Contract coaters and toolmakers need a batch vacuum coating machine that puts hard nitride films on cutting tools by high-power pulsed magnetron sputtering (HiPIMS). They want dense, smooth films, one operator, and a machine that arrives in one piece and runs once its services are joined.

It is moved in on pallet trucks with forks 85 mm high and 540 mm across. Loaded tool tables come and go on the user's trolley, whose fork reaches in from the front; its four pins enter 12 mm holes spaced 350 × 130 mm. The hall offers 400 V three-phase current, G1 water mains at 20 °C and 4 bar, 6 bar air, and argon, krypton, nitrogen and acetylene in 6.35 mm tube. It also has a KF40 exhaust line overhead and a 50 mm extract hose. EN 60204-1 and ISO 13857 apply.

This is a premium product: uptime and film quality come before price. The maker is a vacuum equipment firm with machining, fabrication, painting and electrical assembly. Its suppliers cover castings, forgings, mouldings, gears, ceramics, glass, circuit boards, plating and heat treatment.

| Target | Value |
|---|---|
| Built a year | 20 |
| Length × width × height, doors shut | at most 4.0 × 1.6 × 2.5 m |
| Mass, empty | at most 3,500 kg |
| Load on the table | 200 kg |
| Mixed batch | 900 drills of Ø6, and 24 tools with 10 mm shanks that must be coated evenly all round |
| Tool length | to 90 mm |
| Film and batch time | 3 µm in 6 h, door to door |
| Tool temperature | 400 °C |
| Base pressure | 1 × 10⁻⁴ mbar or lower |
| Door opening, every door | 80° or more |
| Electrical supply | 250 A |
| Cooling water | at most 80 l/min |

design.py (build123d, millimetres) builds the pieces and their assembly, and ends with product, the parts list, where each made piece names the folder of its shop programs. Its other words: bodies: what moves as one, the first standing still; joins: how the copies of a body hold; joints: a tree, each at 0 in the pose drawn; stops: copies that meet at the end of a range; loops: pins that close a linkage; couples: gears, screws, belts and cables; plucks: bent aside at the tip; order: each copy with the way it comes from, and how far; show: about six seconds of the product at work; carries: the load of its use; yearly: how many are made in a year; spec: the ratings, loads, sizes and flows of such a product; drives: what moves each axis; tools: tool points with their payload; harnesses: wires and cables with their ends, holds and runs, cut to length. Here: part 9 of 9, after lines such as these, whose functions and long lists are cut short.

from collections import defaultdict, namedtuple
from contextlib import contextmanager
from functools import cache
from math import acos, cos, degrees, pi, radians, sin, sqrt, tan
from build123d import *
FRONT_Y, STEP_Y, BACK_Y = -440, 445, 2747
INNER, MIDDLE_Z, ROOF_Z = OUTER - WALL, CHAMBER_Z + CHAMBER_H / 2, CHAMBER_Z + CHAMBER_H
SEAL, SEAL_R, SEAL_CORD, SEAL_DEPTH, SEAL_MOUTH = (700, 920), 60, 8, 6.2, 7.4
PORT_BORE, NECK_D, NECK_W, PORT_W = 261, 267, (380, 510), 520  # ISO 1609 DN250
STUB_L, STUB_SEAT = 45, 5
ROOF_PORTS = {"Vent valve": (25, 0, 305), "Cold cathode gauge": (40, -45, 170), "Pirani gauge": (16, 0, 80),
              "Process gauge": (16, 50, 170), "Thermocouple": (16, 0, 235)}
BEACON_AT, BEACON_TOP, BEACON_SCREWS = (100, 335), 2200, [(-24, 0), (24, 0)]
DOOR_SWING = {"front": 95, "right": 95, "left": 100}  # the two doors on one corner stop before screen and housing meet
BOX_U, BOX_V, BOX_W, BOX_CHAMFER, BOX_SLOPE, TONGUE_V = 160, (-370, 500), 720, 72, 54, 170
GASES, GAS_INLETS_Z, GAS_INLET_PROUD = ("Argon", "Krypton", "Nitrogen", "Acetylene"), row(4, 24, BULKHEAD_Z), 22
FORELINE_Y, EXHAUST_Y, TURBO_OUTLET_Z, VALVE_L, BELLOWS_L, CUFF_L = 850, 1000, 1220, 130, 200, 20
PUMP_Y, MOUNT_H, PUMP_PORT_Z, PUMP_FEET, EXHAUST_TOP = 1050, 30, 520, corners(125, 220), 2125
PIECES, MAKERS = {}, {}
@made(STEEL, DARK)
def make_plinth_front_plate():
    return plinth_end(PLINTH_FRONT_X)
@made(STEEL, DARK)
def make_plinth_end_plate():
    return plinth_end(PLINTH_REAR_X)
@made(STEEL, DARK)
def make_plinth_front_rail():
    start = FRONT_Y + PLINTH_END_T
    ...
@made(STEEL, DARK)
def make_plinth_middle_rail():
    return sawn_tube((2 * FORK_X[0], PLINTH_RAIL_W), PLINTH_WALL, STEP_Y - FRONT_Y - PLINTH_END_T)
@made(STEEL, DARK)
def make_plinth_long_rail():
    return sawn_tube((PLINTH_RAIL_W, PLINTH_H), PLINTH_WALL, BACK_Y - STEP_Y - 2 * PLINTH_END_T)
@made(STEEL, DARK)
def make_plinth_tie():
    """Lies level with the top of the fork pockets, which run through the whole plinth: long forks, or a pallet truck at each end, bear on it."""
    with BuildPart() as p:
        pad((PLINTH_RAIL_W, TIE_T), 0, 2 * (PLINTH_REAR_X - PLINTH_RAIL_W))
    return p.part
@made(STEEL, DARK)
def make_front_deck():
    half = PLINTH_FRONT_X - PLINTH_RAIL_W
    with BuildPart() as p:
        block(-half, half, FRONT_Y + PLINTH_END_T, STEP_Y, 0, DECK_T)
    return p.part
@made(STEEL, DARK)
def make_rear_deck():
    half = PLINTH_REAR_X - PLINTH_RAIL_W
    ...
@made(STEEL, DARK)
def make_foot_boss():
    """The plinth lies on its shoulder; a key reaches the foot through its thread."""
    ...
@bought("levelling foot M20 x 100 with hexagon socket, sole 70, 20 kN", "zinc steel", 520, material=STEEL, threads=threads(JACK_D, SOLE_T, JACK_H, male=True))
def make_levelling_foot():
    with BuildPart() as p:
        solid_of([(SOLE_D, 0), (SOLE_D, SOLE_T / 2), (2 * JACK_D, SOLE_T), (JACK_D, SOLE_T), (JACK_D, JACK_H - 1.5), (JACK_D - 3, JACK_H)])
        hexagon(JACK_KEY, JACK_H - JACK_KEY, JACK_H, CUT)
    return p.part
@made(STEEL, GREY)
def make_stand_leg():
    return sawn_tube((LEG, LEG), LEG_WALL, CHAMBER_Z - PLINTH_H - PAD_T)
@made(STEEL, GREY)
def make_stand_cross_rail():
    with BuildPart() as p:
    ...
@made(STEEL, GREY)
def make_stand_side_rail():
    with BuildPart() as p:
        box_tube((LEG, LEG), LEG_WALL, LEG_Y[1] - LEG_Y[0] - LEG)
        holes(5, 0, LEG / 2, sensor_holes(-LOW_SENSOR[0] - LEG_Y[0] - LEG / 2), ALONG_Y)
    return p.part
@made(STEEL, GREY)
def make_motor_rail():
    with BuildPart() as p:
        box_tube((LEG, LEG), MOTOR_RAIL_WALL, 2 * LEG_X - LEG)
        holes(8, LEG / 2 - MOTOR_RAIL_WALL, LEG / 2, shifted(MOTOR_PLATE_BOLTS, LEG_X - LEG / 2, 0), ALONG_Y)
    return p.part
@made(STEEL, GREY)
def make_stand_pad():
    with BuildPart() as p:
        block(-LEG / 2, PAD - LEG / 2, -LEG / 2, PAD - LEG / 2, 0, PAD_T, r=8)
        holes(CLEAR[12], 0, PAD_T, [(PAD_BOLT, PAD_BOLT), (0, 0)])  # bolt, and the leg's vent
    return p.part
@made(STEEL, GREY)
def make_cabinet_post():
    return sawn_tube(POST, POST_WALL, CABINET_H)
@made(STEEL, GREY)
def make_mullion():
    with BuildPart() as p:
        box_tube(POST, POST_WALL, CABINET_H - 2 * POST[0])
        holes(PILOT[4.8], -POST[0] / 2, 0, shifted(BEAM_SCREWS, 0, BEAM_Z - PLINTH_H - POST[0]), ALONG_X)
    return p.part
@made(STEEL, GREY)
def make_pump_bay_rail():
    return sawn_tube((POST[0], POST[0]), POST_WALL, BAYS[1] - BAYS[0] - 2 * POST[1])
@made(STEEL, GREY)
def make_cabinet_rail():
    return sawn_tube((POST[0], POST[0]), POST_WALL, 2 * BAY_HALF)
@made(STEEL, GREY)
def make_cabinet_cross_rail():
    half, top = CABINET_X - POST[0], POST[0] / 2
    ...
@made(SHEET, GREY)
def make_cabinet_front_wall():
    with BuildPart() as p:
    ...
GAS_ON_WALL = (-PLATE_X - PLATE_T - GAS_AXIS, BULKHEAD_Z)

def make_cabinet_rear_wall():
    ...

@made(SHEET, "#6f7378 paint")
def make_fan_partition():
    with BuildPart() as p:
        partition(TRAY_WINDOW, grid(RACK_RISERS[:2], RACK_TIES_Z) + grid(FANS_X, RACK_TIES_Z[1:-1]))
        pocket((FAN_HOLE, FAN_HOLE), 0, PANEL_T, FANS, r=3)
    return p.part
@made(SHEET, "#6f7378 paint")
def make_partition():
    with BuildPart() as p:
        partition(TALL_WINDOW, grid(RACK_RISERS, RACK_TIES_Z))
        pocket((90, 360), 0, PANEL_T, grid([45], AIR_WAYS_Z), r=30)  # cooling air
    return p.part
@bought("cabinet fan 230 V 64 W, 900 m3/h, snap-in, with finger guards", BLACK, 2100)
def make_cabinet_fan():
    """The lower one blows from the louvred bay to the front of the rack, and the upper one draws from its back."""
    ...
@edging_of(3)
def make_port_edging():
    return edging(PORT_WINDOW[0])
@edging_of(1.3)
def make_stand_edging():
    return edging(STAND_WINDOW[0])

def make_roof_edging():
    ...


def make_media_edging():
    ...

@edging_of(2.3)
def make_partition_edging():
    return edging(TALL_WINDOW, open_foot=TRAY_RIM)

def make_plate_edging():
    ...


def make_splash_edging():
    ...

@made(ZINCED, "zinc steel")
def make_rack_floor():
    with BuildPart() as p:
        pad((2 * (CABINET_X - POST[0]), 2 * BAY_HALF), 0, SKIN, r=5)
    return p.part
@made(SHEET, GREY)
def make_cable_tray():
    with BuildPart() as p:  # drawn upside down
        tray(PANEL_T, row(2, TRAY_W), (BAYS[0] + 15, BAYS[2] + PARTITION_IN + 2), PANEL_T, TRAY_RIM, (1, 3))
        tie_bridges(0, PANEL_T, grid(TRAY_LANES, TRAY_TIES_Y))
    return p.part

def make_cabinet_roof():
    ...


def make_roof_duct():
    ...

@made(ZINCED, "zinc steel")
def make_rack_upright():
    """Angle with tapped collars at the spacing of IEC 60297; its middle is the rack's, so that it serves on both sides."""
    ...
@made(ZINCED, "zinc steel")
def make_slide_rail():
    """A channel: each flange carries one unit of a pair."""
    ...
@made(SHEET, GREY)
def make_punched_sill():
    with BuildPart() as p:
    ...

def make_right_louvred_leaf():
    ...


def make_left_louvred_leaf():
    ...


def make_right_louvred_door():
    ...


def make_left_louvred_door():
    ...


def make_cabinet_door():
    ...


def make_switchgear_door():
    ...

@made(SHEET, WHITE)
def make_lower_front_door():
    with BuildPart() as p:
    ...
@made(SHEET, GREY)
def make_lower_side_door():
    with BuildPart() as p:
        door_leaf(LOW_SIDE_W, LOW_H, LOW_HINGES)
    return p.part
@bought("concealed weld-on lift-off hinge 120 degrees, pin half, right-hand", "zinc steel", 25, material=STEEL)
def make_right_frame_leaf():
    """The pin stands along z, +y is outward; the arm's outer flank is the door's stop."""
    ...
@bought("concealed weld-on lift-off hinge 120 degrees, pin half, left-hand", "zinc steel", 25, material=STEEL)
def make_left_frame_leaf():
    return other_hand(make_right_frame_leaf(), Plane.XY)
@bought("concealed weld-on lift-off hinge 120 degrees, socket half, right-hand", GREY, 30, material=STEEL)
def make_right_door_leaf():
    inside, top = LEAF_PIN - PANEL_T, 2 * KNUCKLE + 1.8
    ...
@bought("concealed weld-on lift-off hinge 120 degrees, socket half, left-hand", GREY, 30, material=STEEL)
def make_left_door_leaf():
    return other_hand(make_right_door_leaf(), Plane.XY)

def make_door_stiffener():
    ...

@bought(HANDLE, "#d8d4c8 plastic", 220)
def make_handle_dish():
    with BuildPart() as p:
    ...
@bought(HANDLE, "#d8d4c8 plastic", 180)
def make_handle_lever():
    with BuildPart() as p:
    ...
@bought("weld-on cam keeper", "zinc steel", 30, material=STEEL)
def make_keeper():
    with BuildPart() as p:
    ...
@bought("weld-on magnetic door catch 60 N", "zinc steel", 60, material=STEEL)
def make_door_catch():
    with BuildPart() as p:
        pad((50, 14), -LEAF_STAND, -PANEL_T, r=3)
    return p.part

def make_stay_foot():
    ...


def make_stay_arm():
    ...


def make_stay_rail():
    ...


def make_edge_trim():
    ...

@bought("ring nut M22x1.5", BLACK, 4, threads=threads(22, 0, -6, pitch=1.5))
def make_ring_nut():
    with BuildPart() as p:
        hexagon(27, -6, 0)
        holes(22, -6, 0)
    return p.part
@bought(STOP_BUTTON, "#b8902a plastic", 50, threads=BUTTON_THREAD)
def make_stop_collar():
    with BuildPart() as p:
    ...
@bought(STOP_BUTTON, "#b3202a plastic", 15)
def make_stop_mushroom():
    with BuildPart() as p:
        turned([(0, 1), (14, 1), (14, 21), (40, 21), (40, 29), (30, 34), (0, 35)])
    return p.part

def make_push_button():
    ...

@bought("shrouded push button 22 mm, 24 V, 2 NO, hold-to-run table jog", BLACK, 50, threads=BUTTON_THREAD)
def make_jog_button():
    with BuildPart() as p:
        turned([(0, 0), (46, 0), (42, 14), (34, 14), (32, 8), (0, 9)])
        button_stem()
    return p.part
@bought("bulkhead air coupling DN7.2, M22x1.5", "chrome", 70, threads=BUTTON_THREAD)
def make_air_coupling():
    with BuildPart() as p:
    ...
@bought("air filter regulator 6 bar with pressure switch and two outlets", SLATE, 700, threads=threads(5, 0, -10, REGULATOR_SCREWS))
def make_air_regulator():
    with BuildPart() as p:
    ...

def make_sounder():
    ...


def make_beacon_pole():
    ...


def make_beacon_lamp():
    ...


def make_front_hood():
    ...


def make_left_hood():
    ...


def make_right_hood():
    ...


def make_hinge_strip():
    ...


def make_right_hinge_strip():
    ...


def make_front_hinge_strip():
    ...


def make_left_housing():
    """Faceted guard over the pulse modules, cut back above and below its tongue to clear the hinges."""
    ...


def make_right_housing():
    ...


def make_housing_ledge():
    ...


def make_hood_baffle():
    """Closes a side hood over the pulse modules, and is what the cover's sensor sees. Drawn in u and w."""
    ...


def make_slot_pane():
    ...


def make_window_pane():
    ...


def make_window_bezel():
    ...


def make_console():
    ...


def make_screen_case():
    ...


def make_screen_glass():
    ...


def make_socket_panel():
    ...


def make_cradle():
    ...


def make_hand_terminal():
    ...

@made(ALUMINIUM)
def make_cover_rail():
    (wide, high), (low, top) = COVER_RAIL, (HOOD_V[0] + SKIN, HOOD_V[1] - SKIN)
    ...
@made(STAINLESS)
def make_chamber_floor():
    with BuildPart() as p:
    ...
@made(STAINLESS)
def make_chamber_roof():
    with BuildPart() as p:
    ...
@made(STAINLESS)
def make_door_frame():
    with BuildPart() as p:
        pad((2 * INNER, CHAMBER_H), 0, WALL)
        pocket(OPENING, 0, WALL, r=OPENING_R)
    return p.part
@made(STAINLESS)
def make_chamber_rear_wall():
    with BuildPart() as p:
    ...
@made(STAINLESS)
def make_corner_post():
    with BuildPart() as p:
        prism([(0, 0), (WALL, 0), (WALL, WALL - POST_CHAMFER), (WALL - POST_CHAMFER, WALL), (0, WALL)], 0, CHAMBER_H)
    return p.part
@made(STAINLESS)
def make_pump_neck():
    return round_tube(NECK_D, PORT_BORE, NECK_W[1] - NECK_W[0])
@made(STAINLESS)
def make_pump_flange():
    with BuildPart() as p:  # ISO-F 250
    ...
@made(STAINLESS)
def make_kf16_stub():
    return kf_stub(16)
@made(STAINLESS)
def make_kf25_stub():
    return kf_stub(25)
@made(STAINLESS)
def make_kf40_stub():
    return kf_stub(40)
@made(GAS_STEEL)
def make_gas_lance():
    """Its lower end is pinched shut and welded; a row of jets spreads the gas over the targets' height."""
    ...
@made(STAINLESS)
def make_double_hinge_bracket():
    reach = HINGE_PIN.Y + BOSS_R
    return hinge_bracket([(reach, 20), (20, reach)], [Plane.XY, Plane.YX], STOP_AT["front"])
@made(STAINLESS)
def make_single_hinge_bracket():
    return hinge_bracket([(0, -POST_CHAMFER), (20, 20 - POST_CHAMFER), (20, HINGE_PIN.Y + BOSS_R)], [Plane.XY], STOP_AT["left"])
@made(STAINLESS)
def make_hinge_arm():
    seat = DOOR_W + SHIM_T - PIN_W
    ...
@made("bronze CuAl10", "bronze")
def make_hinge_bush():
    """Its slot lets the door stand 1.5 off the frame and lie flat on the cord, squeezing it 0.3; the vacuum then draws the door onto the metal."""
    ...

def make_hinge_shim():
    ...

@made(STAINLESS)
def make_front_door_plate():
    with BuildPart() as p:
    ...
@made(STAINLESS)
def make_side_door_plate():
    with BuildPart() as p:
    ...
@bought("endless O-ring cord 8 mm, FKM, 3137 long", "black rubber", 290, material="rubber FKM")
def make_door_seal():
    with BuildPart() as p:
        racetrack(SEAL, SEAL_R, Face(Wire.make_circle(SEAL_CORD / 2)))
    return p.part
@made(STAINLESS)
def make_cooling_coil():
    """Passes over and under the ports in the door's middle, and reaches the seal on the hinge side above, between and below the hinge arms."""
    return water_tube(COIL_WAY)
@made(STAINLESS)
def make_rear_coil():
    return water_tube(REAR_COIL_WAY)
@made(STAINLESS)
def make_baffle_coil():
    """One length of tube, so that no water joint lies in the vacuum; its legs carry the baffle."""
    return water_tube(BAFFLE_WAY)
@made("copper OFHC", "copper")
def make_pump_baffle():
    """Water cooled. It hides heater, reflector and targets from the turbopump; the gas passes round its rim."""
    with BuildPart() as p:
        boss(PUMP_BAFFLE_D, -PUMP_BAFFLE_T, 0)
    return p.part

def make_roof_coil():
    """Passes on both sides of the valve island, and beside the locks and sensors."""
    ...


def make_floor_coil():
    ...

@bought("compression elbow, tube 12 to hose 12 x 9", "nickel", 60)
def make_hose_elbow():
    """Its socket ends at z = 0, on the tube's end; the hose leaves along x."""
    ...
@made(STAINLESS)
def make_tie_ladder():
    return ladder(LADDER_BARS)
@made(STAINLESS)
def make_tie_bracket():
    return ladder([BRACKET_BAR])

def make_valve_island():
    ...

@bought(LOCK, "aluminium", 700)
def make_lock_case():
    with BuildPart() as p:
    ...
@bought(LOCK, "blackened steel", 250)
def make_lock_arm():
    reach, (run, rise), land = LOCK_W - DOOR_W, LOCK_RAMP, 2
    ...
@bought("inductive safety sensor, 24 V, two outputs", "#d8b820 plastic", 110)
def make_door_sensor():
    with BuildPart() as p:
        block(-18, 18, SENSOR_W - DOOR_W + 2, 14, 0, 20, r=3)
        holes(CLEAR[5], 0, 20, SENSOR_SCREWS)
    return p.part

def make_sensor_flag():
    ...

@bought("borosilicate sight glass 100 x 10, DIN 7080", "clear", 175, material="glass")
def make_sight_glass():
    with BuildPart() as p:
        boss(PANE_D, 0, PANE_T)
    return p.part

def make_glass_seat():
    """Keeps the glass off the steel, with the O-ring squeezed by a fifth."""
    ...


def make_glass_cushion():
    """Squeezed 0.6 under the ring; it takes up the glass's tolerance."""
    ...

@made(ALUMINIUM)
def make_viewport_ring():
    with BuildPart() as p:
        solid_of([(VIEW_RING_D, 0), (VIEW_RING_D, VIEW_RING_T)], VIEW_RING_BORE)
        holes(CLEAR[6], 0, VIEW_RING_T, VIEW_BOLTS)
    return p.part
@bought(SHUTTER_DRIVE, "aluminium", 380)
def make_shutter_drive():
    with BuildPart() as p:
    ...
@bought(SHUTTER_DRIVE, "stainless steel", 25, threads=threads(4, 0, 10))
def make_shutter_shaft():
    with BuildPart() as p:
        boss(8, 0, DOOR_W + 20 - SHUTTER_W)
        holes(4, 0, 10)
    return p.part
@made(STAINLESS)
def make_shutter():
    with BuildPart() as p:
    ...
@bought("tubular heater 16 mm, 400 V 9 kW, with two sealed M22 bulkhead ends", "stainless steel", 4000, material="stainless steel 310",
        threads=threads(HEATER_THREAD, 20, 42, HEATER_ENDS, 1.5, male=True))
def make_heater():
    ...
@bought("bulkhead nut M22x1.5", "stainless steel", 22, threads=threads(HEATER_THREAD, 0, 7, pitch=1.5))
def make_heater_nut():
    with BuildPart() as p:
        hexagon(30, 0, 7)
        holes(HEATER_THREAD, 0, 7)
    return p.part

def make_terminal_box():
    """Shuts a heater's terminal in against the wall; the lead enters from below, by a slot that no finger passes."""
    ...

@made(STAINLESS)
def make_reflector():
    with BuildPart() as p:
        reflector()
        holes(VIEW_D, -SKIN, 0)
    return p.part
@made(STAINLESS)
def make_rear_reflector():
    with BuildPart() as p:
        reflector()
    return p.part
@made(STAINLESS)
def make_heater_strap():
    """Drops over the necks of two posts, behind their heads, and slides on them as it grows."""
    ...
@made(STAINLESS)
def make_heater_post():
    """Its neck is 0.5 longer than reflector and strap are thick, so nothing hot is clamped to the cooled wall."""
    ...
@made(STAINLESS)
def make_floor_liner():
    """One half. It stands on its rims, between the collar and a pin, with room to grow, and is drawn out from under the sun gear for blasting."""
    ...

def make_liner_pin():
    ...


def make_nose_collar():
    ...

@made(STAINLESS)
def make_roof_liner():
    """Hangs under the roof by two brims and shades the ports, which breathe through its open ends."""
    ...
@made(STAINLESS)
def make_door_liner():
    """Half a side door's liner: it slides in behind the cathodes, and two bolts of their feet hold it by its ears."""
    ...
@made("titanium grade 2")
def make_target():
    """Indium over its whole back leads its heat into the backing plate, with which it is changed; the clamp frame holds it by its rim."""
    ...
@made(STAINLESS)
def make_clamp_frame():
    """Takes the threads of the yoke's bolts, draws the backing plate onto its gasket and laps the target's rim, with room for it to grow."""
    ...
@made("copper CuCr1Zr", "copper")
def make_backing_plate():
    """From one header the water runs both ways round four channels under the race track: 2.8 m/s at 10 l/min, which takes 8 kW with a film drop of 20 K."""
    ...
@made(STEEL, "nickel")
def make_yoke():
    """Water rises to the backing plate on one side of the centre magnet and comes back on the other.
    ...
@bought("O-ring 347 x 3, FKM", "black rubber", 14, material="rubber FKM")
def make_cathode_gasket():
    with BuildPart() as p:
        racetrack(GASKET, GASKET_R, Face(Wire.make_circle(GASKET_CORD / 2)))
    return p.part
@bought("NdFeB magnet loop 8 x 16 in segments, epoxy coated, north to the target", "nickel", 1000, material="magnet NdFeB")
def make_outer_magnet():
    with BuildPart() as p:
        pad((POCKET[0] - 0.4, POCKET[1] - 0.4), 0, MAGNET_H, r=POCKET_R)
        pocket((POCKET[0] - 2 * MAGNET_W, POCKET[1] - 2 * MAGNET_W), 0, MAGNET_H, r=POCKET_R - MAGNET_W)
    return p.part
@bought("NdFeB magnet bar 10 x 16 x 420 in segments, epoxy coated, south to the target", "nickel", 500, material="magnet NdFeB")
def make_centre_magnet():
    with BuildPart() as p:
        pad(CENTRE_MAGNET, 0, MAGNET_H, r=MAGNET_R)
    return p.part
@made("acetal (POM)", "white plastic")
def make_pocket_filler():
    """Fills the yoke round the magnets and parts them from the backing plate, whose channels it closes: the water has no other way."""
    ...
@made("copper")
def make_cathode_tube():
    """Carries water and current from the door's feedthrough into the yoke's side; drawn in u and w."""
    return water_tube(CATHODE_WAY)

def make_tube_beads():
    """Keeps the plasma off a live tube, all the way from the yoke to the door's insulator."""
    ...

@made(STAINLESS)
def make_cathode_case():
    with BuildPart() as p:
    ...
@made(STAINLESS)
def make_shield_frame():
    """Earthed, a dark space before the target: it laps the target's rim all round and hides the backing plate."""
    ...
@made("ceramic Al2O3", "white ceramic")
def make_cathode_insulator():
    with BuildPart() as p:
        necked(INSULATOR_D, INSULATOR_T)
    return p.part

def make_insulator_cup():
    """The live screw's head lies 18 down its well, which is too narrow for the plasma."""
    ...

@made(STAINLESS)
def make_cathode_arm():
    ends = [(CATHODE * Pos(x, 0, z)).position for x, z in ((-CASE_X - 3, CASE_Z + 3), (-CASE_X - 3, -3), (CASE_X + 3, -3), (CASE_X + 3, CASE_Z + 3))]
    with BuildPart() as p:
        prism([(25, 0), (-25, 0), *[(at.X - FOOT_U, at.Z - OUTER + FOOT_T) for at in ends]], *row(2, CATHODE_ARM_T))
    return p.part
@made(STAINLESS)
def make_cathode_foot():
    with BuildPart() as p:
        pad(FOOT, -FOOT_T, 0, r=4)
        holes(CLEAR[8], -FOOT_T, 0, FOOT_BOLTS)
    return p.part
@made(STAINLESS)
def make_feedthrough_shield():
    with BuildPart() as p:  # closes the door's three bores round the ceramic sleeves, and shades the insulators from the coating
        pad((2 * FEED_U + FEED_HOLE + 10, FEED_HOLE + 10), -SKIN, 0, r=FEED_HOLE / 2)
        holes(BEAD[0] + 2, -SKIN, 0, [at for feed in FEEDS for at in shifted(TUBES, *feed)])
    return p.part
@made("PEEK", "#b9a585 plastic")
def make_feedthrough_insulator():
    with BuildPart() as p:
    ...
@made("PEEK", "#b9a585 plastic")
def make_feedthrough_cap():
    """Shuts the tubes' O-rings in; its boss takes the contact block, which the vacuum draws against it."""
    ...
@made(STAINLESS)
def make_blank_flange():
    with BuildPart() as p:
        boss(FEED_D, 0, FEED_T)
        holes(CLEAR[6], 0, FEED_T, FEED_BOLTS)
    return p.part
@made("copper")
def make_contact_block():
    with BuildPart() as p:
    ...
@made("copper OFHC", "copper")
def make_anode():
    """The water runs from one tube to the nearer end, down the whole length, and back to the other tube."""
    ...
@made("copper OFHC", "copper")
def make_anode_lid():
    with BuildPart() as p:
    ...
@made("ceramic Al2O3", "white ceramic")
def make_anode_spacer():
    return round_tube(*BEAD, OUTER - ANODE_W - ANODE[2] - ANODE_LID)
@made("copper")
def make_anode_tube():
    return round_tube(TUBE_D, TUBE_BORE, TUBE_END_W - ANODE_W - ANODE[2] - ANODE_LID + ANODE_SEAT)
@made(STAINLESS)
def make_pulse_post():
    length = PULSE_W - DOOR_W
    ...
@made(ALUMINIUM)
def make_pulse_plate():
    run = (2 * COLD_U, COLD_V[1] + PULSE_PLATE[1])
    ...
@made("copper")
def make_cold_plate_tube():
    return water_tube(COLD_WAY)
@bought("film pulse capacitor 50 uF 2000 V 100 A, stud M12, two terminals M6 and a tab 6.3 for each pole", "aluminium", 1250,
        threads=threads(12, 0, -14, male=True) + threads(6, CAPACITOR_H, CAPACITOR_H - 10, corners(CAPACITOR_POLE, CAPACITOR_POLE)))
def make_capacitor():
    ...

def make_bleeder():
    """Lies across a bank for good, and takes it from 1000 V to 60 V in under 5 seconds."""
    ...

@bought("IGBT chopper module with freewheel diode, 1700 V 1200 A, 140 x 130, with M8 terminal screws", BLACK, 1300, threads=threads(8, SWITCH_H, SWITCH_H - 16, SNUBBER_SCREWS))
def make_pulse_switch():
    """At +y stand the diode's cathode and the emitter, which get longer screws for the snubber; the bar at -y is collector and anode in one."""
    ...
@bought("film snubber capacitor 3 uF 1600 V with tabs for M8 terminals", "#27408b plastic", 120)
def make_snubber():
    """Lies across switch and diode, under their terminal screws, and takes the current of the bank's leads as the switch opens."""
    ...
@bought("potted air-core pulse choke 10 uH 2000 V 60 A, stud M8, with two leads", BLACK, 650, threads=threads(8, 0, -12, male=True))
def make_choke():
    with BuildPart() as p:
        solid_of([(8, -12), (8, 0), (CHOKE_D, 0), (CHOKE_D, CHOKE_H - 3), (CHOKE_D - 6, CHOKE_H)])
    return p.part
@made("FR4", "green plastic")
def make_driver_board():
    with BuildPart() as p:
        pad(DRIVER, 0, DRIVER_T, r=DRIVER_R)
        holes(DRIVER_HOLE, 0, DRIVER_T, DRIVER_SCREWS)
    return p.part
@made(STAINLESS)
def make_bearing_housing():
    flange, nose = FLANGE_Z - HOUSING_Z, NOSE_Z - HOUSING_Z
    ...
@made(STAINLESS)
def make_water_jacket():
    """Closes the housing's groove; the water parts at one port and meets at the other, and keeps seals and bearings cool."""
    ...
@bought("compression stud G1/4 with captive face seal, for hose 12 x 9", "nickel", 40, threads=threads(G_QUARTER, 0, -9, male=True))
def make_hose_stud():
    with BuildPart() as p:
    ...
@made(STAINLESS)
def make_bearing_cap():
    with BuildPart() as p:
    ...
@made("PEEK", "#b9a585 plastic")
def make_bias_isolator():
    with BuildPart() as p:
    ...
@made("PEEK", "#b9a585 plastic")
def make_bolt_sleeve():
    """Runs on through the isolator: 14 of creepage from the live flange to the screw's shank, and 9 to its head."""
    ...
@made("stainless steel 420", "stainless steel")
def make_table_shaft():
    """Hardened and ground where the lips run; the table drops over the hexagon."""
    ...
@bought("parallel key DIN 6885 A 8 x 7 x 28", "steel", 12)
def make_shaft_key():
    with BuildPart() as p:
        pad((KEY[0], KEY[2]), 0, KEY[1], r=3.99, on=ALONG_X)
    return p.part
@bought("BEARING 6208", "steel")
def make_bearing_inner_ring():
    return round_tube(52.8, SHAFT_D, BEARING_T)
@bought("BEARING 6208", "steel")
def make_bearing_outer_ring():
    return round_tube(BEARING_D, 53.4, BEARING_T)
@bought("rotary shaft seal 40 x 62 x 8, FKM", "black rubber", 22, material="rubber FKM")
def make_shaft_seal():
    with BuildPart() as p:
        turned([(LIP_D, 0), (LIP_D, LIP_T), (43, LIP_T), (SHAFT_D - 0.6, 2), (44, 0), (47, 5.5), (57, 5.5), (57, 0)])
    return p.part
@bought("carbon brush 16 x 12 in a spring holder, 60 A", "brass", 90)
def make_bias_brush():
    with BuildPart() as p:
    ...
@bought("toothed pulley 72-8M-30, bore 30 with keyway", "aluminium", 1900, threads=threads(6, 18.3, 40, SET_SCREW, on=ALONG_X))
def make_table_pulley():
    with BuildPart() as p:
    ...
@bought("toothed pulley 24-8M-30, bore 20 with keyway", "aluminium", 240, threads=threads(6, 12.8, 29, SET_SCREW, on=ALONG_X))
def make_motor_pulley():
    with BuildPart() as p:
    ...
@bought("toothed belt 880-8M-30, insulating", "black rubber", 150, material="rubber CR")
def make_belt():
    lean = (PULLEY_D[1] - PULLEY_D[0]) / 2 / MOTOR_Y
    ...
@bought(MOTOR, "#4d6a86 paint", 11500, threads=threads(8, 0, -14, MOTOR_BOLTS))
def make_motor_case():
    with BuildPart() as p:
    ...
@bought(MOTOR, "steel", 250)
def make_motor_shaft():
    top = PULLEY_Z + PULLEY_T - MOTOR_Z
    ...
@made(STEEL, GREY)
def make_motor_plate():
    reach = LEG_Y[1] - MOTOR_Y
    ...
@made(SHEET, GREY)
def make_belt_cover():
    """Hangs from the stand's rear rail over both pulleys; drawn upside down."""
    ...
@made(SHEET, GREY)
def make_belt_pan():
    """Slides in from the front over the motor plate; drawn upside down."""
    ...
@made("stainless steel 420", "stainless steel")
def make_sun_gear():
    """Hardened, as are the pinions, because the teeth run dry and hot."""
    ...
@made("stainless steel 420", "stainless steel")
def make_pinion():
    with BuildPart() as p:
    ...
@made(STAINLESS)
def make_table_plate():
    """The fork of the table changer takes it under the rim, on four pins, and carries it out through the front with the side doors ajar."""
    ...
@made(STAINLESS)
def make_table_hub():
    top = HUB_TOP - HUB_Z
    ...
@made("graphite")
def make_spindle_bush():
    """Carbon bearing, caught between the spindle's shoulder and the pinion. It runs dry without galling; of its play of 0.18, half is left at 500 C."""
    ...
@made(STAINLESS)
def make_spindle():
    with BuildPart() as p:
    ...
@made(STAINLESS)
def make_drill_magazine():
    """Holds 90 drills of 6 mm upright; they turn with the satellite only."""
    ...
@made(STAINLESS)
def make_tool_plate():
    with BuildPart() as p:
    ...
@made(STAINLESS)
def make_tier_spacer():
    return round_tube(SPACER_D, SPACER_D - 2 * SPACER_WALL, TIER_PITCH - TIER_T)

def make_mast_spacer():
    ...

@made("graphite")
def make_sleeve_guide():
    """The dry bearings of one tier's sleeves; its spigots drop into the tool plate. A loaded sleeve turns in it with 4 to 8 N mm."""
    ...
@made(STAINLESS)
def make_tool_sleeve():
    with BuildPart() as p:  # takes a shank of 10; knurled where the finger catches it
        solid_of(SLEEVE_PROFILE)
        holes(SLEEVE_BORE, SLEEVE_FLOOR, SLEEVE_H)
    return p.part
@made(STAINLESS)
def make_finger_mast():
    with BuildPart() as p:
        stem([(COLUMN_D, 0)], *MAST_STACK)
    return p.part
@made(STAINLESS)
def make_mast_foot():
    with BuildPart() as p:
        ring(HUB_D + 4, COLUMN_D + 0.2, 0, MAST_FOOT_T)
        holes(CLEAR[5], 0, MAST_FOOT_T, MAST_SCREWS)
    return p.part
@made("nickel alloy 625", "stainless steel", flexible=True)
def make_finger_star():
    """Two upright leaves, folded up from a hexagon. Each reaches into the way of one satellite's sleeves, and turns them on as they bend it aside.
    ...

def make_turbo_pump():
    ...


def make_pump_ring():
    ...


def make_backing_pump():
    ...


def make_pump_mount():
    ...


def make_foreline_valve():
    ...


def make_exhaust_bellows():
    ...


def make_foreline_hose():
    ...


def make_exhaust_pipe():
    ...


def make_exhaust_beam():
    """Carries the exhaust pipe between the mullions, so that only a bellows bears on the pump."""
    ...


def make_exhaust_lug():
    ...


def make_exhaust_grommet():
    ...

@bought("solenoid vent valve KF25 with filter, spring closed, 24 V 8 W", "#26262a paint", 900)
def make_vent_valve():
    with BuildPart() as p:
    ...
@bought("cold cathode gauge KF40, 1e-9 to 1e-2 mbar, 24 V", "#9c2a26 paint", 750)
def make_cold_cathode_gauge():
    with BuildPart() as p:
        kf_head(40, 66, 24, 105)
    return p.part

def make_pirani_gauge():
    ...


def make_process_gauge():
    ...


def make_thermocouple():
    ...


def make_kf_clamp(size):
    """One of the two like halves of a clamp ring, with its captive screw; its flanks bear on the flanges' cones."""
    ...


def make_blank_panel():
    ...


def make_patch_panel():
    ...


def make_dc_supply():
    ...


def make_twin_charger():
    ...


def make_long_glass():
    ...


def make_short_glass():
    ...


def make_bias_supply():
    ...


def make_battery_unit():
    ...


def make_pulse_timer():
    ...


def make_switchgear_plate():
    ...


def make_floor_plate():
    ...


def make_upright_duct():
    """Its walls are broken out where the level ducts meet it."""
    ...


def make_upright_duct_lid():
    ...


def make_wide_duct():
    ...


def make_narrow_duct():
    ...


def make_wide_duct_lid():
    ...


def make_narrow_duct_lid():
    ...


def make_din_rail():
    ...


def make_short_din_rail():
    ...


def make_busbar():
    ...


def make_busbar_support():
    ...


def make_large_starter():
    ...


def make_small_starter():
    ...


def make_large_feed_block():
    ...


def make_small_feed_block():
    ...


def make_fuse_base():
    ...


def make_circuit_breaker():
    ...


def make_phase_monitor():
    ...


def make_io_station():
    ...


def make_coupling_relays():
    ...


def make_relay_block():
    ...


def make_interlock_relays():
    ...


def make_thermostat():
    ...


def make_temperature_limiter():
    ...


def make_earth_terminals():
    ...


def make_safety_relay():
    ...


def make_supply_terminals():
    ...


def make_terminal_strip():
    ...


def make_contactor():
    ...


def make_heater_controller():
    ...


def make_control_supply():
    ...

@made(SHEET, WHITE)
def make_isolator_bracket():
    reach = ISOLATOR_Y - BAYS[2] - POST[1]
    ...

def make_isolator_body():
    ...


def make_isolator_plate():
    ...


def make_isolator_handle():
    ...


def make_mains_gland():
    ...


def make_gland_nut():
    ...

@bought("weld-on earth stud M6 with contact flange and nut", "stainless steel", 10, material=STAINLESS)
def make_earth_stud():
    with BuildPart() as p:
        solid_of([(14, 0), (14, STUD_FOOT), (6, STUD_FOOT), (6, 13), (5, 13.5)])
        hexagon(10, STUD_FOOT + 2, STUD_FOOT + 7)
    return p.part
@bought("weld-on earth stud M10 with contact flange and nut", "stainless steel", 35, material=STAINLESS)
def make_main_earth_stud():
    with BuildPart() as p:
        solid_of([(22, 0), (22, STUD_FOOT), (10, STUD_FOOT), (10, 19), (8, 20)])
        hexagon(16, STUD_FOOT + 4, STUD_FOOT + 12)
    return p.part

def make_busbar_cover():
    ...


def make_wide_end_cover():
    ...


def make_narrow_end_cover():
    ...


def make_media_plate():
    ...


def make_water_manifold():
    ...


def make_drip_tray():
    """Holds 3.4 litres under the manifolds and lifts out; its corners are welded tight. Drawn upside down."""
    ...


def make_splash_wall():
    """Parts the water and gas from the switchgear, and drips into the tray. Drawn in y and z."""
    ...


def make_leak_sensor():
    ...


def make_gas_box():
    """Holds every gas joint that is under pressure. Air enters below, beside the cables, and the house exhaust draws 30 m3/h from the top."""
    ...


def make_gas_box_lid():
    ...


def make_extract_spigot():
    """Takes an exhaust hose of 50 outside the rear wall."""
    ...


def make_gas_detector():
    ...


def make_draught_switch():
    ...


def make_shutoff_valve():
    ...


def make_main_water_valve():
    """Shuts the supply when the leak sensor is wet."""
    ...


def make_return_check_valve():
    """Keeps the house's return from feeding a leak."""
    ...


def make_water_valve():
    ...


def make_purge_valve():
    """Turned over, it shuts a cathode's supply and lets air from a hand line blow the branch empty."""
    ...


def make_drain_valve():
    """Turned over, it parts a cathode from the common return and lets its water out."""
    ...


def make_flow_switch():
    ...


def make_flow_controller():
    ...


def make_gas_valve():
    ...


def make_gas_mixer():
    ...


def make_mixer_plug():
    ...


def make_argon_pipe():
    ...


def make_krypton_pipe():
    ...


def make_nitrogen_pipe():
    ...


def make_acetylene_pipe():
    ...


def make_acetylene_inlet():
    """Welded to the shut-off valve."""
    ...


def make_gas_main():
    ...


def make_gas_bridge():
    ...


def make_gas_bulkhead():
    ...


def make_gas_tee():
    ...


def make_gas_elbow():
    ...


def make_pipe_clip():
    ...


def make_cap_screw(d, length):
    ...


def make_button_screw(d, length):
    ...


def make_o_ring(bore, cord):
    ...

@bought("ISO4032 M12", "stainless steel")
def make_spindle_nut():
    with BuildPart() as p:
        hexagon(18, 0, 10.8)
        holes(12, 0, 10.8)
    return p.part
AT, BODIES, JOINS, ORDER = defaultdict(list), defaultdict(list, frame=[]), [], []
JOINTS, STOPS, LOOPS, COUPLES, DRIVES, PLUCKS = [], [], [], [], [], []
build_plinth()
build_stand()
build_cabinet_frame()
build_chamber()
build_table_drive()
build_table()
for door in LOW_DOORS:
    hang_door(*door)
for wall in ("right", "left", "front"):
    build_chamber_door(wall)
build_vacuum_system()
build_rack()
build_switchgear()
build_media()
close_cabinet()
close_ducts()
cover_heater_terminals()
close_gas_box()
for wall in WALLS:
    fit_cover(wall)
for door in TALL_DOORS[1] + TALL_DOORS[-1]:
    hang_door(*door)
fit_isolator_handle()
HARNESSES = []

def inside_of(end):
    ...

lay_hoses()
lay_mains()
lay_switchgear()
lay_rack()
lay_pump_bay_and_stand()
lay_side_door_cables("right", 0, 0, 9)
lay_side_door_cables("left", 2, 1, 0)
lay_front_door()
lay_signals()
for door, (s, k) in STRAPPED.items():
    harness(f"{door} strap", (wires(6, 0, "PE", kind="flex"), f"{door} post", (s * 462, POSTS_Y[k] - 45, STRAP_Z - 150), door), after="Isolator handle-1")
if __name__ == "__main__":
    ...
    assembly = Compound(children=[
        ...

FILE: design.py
        *[at * make_pirani_gauge() for at in AT["Pirani gauge"]],  # Pirani gauge
        *[at * make_kf_clamp(16) for at in AT["KF clamp 16"]],  # KF clamp 16
        *[at * make_process_gauge() for at in AT["Process gauge"]],  # Process gauge
        *[at * make_thermocouple() for at in AT["Thermocouple"]],  # Thermocouple
        *[at * make_beacon_pole() for at in AT["Beacon pole"]],  # Beacon pole
        *[at * make_beacon_lamp() for at in AT["Beacon lamp"]],  # Beacon lamp
        *[at * make_valve_island() for at in AT["Valve island"]],  # Valve island
        *[at * make_pump_mount() for at in AT["Pump mount"]],  # Pump mount
        *[at * make_backing_pump() for at in AT["Backing pump"]],  # Backing pump
        *[at * make_cap_screw(8, 16) for at in AT["Cap screw M8x16"]],  # Cap screw M8x16
        *[at * make_pump_ring() for at in AT["Pump ring"]],  # Pump ring
        *[at * make_turbo_pump() for at in AT["Turbo pump"]],  # Turbo pump
        *[at * make_cap_screw(10, 35) for at in AT["Cap screw M10x35"]],  # Cap screw M10x35
        *[at * make_foreline_valve() for at in AT["Foreline valve"]],  # Foreline valve
        *[at * make_foreline_hose() for at in AT["Foreline hose"]],  # Foreline hose
        *[at * make_exhaust_bellows() for at in AT["Exhaust bellows"]],  # Exhaust bellows
        *[at * make_exhaust_pipe() for at in AT["Exhaust pipe"]],  # Exhaust pipe
        *[at * make_blank_panel() for at in AT["Blank panel"]],  # Blank panel
        *[at * make_twin_charger() for at in AT["Twin charger"]],  # Twin charger
        *[at * make_short_glass() for at in AT["Short glass"]],  # Short glass
        *[at * make_dc_supply() for at in AT["DC supply"]],  # DC supply
        *[at * make_long_glass() for at in AT["Long glass"]],  # Long glass
        *[at * make_bias_supply() for at in AT["Bias supply"]],  # Bias supply
        *[at * make_battery_unit() for at in AT["Battery unit"]],  # Battery unit
        *[at * make_patch_panel() for at in AT["Patch panel"]],  # Patch panel
        *[at * make_pulse_timer() for at in AT["Pulse timer"]],  # Pulse timer
        *[at * make_stay_foot() for at in AT["Stay foot"]],  # Stay foot
        *[at * make_stay_arm() for at in AT["Stay arm"]],  # Stay arm
        *[at * make_button_screw(5, 6) for at in AT["Button screw M5x6"]],  # Button screw M5x6
        *[at * make_button_screw(5, 8) for at in AT["Button screw M5x8"]],  # Button screw M5x8
        *[at * make_floor_plate() for at in AT["Floor plate"]],  # Floor plate
        *[at * make_din_rail() for at in AT["DIN rail"]],  # DIN rail
        *[at * make_heater_controller() for at in AT["Heater controller"]],  # Heater controller
        *[at * make_control_supply() for at in AT["Control supply"]],  # Control supply
        *[at * make_contactor() for at in AT["Contactor"]],  # Contactor
        *[at * make_earth_terminals() for at in AT["Earth terminals"]],  # Earth terminals
        *[at * make_narrow_duct() for at in AT["Narrow duct"]],  # Narrow duct
        *[at * make_switchgear_plate() for at in AT["Switchgear plate"]],  # Switchgear plate
        *[at * make_plate_edging() for at in AT["Plate edging"]],  # Plate edging
        *[at * make_busbar_support() for at in AT["Busbar support"]],  # Busbar support
        *[at * make_cap_screw(5, 14) for at in AT["Cap screw M5x14"]],  # Cap screw M5x14
        *[at * make_busbar() for at in AT["Busbar"]],  # Busbar
        *[at * make_wide_end_cover() for at in AT["Wide end cover"]],  # Wide end cover
        *[at * make_large_feed_block() for at in AT["Large feed block"]],  # Large feed block
        *[at * make_large_starter() for at in AT["Large starter"]],  # Large starter
        *[at * make_small_feed_block() for at in AT["Small feed block"]],  # Small feed block
        *[at * make_small_starter() for at in AT["Small starter"]],  # Small starter
        *[at * make_fuse_base() for at in AT["Fuse base"]],  # Fuse base
        *[at * make_narrow_end_cover() for at in AT["Narrow end cover"]],  # Narrow end cover
        *[at * make_busbar_cover() for at in AT["Busbar cover"]],  # Busbar cover
        *[at * make_short_din_rail() for at in AT["Short DIN rail"]],  # Short DIN rail
        *[at * make_circuit_breaker() for at in AT["Circuit breaker"]],  # Circuit breaker
        *[at * make_phase_monitor() for at in AT["Phase monitor"]],  # Phase monitor
        *[at * make_io_station() for at in AT["IO station"]],  # IO station
        *[at * make_thermostat() for at in AT["Thermostat"]],  # Thermostat
        *[at * make_coupling_relays() for at in AT["Coupling relays"]],  # Coupling relays
        *[at * make_relay_block() for at in AT["Relay block"]],  # Relay block
        *[at * make_interlock_relays() for at in AT["Interlock relays"]],  # Interlock relays
        *[at * make_safety_relay() for at in AT["Safety relay"]],  # Safety relay
        *[at * make_supply_terminals() for at in AT["Supply terminals"]],  # Supply terminals
        *[at * make_terminal_strip() for at in AT["Terminal strip"]],  # Terminal strip
        *[at * make_wide_duct() for at in AT["Wide duct"]],  # Wide duct
        *[at * make_upright_duct() for at in AT["Upright duct"]],  # Upright duct
        *[at * make_isolator_body() for at in AT["Isolator body"]],  # Isolator body
        *[at * make_isolator_plate() for at in AT["Isolator plate"]],  # Isolator plate
        *[at * make_media_plate() for at in AT["Media plate"]],  # Media plate
        *[at * make_drip_tray() for at in AT["Drip tray"]],  # Drip tray
        *[at * make_water_manifold() for at in AT["Water manifold"]],  # Water manifold
        *[at * make_cap_screw(6, 12) for at in AT["Cap screw M6x12"]],  # Cap screw M6x12
        *[at * make_water_valve() for at in AT["Water valve"]],  # Water valve
        *[at * make_flow_switch() for at in AT["Flow switch"]],  # Flow switch
        *[at * make_flow_controller() for at in AT["Flow controller"]],  # Flow controller
        *[at * make_gas_mixer() for at in AT["Gas mixer"]],  # Gas mixer
        *[at * make_mixer_plug() for at in AT["Mixer plug"]],  # Mixer plug
        *[at * make_gas_valve() for at in AT["Gas valve"]],  # Gas valve
        *[at * make_main_water_valve() for at in AT["Main water valve"]],  # Main water valve
        *[at * make_return_check_valve() for at in AT["Return check valve"]],  # Return check valve
        *[at * make_purge_valve() for at in AT["Purge valve"]],  # Purge valve
        *[at * make_drain_valve() for at in AT["Drain valve"]],  # Drain valve
        *[at * make_gas_bulkhead() for at in AT["Gas bulkhead"]],  # Gas bulkhead
        *[at * make_acetylene_pipe() for at in AT["Acetylene pipe"]],  # Acetylene pipe
        *[at * make_nitrogen_pipe() for at in AT["Nitrogen pipe"]],  # Nitrogen pipe
        *[at * make_krypton_pipe() for at in AT["Krypton pipe"]],  # Krypton pipe
        *[at * make_argon_pipe() for at in AT["Argon pipe"]],  # Argon pipe
        *[at * make_cabinet_rear_wall() for at in AT["Cabinet rear wall"]],  # Cabinet rear wall
        *[at * make_mains_gland() for at in AT["Mains gland"]],  # Mains gland
        *[at * make_gland_nut() for at in AT["Gland nut"]],  # Gland nut
        *[at * make_cabinet_roof() for at in AT["Cabinet roof"]],  # Cabinet roof
        *[at * make_roof_edging() for at in AT["Roof edging"]],  # Roof edging
        *[at * make_media_edging() for at in AT["Media edging"]],  # Media edging
        *[at * make_sounder() for at in AT["Sounder"]],  # Sounder
        *[at * make_gas_bridge() for at in AT["Gas bridge"]],  # Gas bridge
        *[at * make_gas_elbow() for at in AT["Gas elbow"]],  # Gas elbow
        *[at * make_gas_tee() for at in AT["Gas tee"]],  # Gas tee
        *[at * make_pipe_clip() for at in AT["Pipe clip"]],  # Pipe clip
        *[at * make_gas_main() for at in AT["Gas main"]],  # Gas main
        *[at * make_roof_duct() for at in AT["Roof duct"]],  # Roof duct
        *[at * make_narrow_duct_lid() for at in AT["Narrow duct lid"]],  # Narrow duct lid
        *[at * make_wide_duct_lid() for at in AT["Wide duct lid"]],  # Wide duct lid
        *[at * make_upright_duct_lid() for at in AT["Upright duct lid"]],  # Upright duct lid
        *[at * make_front_hood() for at in AT["Front hood"]],  # Front hood
        *[at * make_front_hinge_strip() for at in AT["Front hinge strip"]],  # Front hinge strip
        *[at * make_console() for at in AT["Console"]],  # Console
        *[at * make_window_bezel() for at in AT["Window bezel"]],  # Window bezel
        *[at * make_window_pane() for at in AT["Window pane"]],  # Window pane
        *[at * make_screen_case() for at in AT["Screen case"]],  # Screen case
        *[at * make_screen_glass() for at in AT["Screen glass"]],  # Screen glass
        *[at * make_socket_panel() for at in AT["Socket panel"]],  # Socket panel
        *[at * make_cradle() for at in AT["Cradle"]],  # Cradle
        *[at * make_hand_terminal() for at in AT["Hand terminal"]],  # Hand terminal
        *[at * make_right_hood() for at in AT["Right hood"]],  # Right hood
        *[at * make_right_hinge_strip() for at in AT["Right hinge strip"]],  # Right hinge strip
        *[at * make_right_housing() for at in AT["Right housing"]],  # Right housing
        *[at * make_housing_ledge() for at in AT["Housing ledge"]],  # Housing ledge
        *[at * make_slot_pane() for at in AT["Slot pane"]],  # Slot pane
        *[at * make_push_button() for at in AT["Push button"]],  # Push button
        *[at * make_left_hood() for at in AT["Left hood"]],  # Left hood
        *[at * make_hinge_strip() for at in AT["Hinge strip"]],  # Hinge strip
        *[at * make_left_housing() for at in AT["Left housing"]],  # Left housing
        *[at * make_right_louvred_leaf() for at in AT["Right louvred leaf"]],  # Right louvred leaf
        *[at * make_right_louvred_door() for at in AT["Right louvred door"]],  # Right louvred door
        *[at * make_cabinet_door() for at in AT["Cabinet door"]],  # Cabinet door
        *[at * make_door_stiffener() for at in AT["Door stiffener"]],  # Door stiffener
        *[at * make_stay_rail() for at in AT["Stay rail"]],  # Stay rail
        *[at * make_left_louvred_leaf() for at in AT["Left louvred leaf"]],  # Left louvred leaf
        *[at * make_left_louvred_door() for at in AT["Left louvred door"]],  # Left louvred door
        *[at * make_switchgear_door() for at in AT["Switchgear door"]],  # Switchgear door
        *[at * make_edge_trim() for at in AT["Edge trim"]],  # Edge trim
        *[at * make_hinge_shim() for at in AT["Hinge shim"]],  # Hinge shim
        *[at * make_sensor_flag() for at in AT["Sensor flag"]],  # Sensor flag
        *[at * make_terminal_box() for at in AT["Terminal box"]],  # Terminal box
        *[at * make_roof_coil() for at in AT["Roof coil"]],  # Roof coil
        *[at * make_floor_coil() for at in AT["Floor coil"]],  # Floor coil
        *[at * make_glass_seat() for at in AT["Glass seat"]],  # Glass seat
        *[at * make_glass_cushion() for at in AT["Glass cushion"]],  # Glass cushion
        *[at * make_cap_screw(6, 30) for at in AT["Cap screw M6x30"]],  # Cap screw M6x30
        *[at * make_liner_pin() for at in AT["Liner pin"]],  # Liner pin
        *[at * make_nose_collar() for at in AT["Nose collar"]],  # Nose collar
        *[at * make_tube_beads() for at in AT["Tube beads"]],  # Tube beads
        *[at * make_bleeder() for at in AT["Bleeder"]],  # Bleeder
        *[at * make_hood_baffle() for at in AT["Hood baffle"]],  # Hood baffle
        *[at * make_mast_spacer() for at in AT["Mast spacer"]],  # Mast spacer
        *[at * make_exhaust_beam() for at in AT["Exhaust beam"]],  # Exhaust beam
        *[at * make_exhaust_lug() for at in AT["Exhaust lug"]],  # Exhaust lug
        *[at * make_exhaust_grommet() for at in AT["Exhaust grommet"]],  # Exhaust grommet
        *[at * make_splash_wall() for at in AT["Splash wall"]],  # Splash wall
        *[at * make_splash_edging() for at in AT["Splash edging"]],  # Splash edging
        *[at * make_leak_sensor() for at in AT["Leak sensor"]],  # Leak sensor
        *[at * make_gas_box() for at in AT["Gas box"]],  # Gas box
        *[at * make_gas_box_lid() for at in AT["Gas box lid"]],  # Gas box lid
        *[at * make_extract_spigot() for at in AT["Extract spigot"]],  # Extract spigot
        *[at * make_gas_detector() for at in AT["Gas detector"]],  # Gas detector
        *[at * make_draught_switch() for at in AT["Draught switch"]],  # Draught switch
        *[at * make_shutoff_valve() for at in AT["Shutoff valve"]],  # Shutoff valve
        *[at * make_acetylene_inlet() for at in AT["Acetylene inlet"]],  # Acetylene inlet
        *[at * make_temperature_limiter() for at in AT["Temperature limiter"]],  # Temperature limiter
        *[at * make_o_ring(80, 3.5) for at in AT["O ring 80x3.5"]],  # O ring 80x3.5
        *[at * make_insulator_cup() for at in AT["Insulator cup"]],  # Insulator cup
        *[at * make_cap_screw(8, 25) for at in AT["Cap screw M8x25"]],  # Cap screw M8x25
        *[at * make_isolator_handle() for at in AT["Isolator handle"]],  # Isolator handle
    ])

# Supplies and circuits
# - Mains 3 x 400 V, a connection of 135 kVA. A recipe takes 60 kW at most; all loads at once would take 182 A, and the feed is sized for that:
#   5 x 120 mm2, main switch 250 A with its trip at 190 A, 120 mm2 to the upper busbar row, and 50 mm2 silicone on to the lower.
# - Upper row, six starters of 40 A: the DC supplies of four cathodes and the anode, 1000 V and 10 kW each; the sixth, the pulsed bias supply and its link supply.
# - Lower row, 70 A, four starters of 16 A: backing pump 2.2 kW, turbopump 0.75 kW, table motor 0.12 kW, twin chargers.
#   Three fuse bases: 25 A for each heater (9 kW on L1-L2 and on L2-L3, with contactor and controller), 16 A for the 24 V 20 A supply and the breakers.
# - Each cathode: DC supply, capacitor 50 uF with its bleeder, pulse switch, choke 10 uH, contact block, copper tubes; the return is the door plate.
#   The switch's freewheel diode leads back to the bank's plus, and a snubber of 3 uF lies across both.
# - Bias: pulsed supply, screened core, carbon brush, shaft, table; the return is tied alongside, from the chamber's floor. The anode's comes from its door.
# - 24 V, in eight groups of 6 A: PLC, panel PC, gauges, flow controllers, flow and leak sensors, gas and vent valves, valve island, driver boards, beacon, sounder.
# - 230 V, 6 A: battery unit and pulse timer; through the thermostat, the two cabinet fans of 64 W.
# - The PLC has an output for each coil. The safety relay has three zones, and the emergency stop drops them all:
#   process (supplies, bias, chargers, heaters, acetylene shut-off, and the interlock loop through pulse timer and bias supply): also any of the nine
#   sensors (chamber doors, side covers, stand, back of the rack), the gas detector, the draught switch and the leak sensor;
#   table: also the stand's doors, and the chamber's unless the jog button is held; pumps: the emergency stop alone.
# - The thermocouple's first pair goes to the PLC, and its second to the limiter, which breaks the coils of both heater contactors.
# - Earth: frame, chamber, its three doors and their covers, the four plain doors, each supply and the floor rail.
# - Water, eight branches: 1, 2, 6, 7 the cathodes; 3 anode, cold plate and coil of the right door; 8 the same on the left;
#   4 turbopump, roof, rear wall, pump baffle, table drive and floor; 5 the front door. The main valve, 24 V 8 W, hangs on the leak sensor's relay alone,
#   so the water runs on after an emergency stop; a check valve closes the return. Each cathode's branch has a purge valve and a drain valve.
# - Gas: four inlets, acetylene shut-off, flow controllers and valves in the exhausted box; the welded mixer, one main to two lances.
# - Air, 6 bar: coupling, regulator, foreline valve, and the island on the roof for three locks and the shutter.
product = {
    "name": "HiPIMS magnetron sputter coater",
    "yearly": 20,
    "pieces": PIECES,
    "bodies": BODIES,
    "joins": JOINS,
    "joints": sorted(JOINTS, key=lambda j: j["on"] != "frame"),
    "stops": STOPS,
    "loops": LOOPS,
    "couples": COUPLES,
    "plucks": PLUCKS,
    "drives": DRIVES,
    "harnesses": HARNESSES,
    "tools": [{"on": "Table plate-1", "at": [0, 0, MIDDLE_Z], "payload_kg": 250}],
    "carries": [{"on": ["Table plate-1"], "newtons": 2450}],
    "order": ORDER,
    "show": [
        {"move": {"front lock": 90, "left lock": 90, "right rack door handle": 90, "switchgear door handle": 90}, "seconds": 0.5},
        {"move": {"front door": DOOR_SWING["front"], "left door": 80, "right rack door": 110, "switchgear door": 110}, "seconds": 1},
        {"move": {"table": 360, "shutter": 90}, "seconds": 2.5, "steady": True},
        {"move": {"front door": 0, "left door": 0, "right rack door": 0, "switchgear door": 0, "right lock": 90}, "seconds": 1},
        {"move": {"right door": 90, "table": 540}, "seconds": 1.5},
    ],
    "spec": {
        "grams": 3000000,
        "size": [2 * BOX_W, 3450, BEACON_TOP],
        "volts": 400, "watts": 60000, "rpm": 5, "mbar": 5e-5, "range_c": [20, 500], "meets": ["Ar plasma", "N2"],
        "hot": {"Heater-1": 770, "Heater-2": 770},
        "loads": [*[{"on": plate, "newtons": round(0.1 * SEAL[0] * SEAL[1]), "way": way} for plate, way in (("Front door plate-1", [0, 1, 0]), ("Side door plate-1", [-1, 0, 0]))],
                  *[{"in": copy, "bar": 6} for copy in ("Water manifold-1", "Cathode tube-1", "Cooling coil-1")]],
        "flows": [{"of": "water", "bar": 6, "in": inside_of(a), "out": inside_of(b), "bore": 5}
                  for a, b in (("right front cathode lower", "right front cathode upper"), ("anode upper", "anode lower"), ("front coil in", "front coil out"))],
        "vacuum": ["Chamber floor-1", "Chamber roof-1", "Chamber rear wall-1", "Front door plate-1", "Side door plate-1", "Side door plate-2", "Pump neck-1"],
        "mates": [["Pump flange-1", "ISO-F250 flange", [0, PORT_W, MIDDLE_Z], [0, 1, 0]],
                  *[[f"KF{size} stub-1", f"KF{size} flange", [x, y, ROOF_Z - STUB_SEAT + STUB_L], [0, 0, 1]] for size, x, y in list(ROOF_PORTS.values())[:3]],
                  ["KF40 stub-2", "KF40 flange", [0, EXHAUST_Y, EXHAUST_TOP], [0, 0, 1]],
                  ["Main water valve-1", "G1"], ["Return check valve-1", "G1"],
                  ["Argon pipe-1", "weld end 6.35", [-GAS_ON_WALL[0], BACK_Y + GAS_INLET_PROUD, GAS_INLETS_Z[0]], [0, 1, 0]]],
    },
}
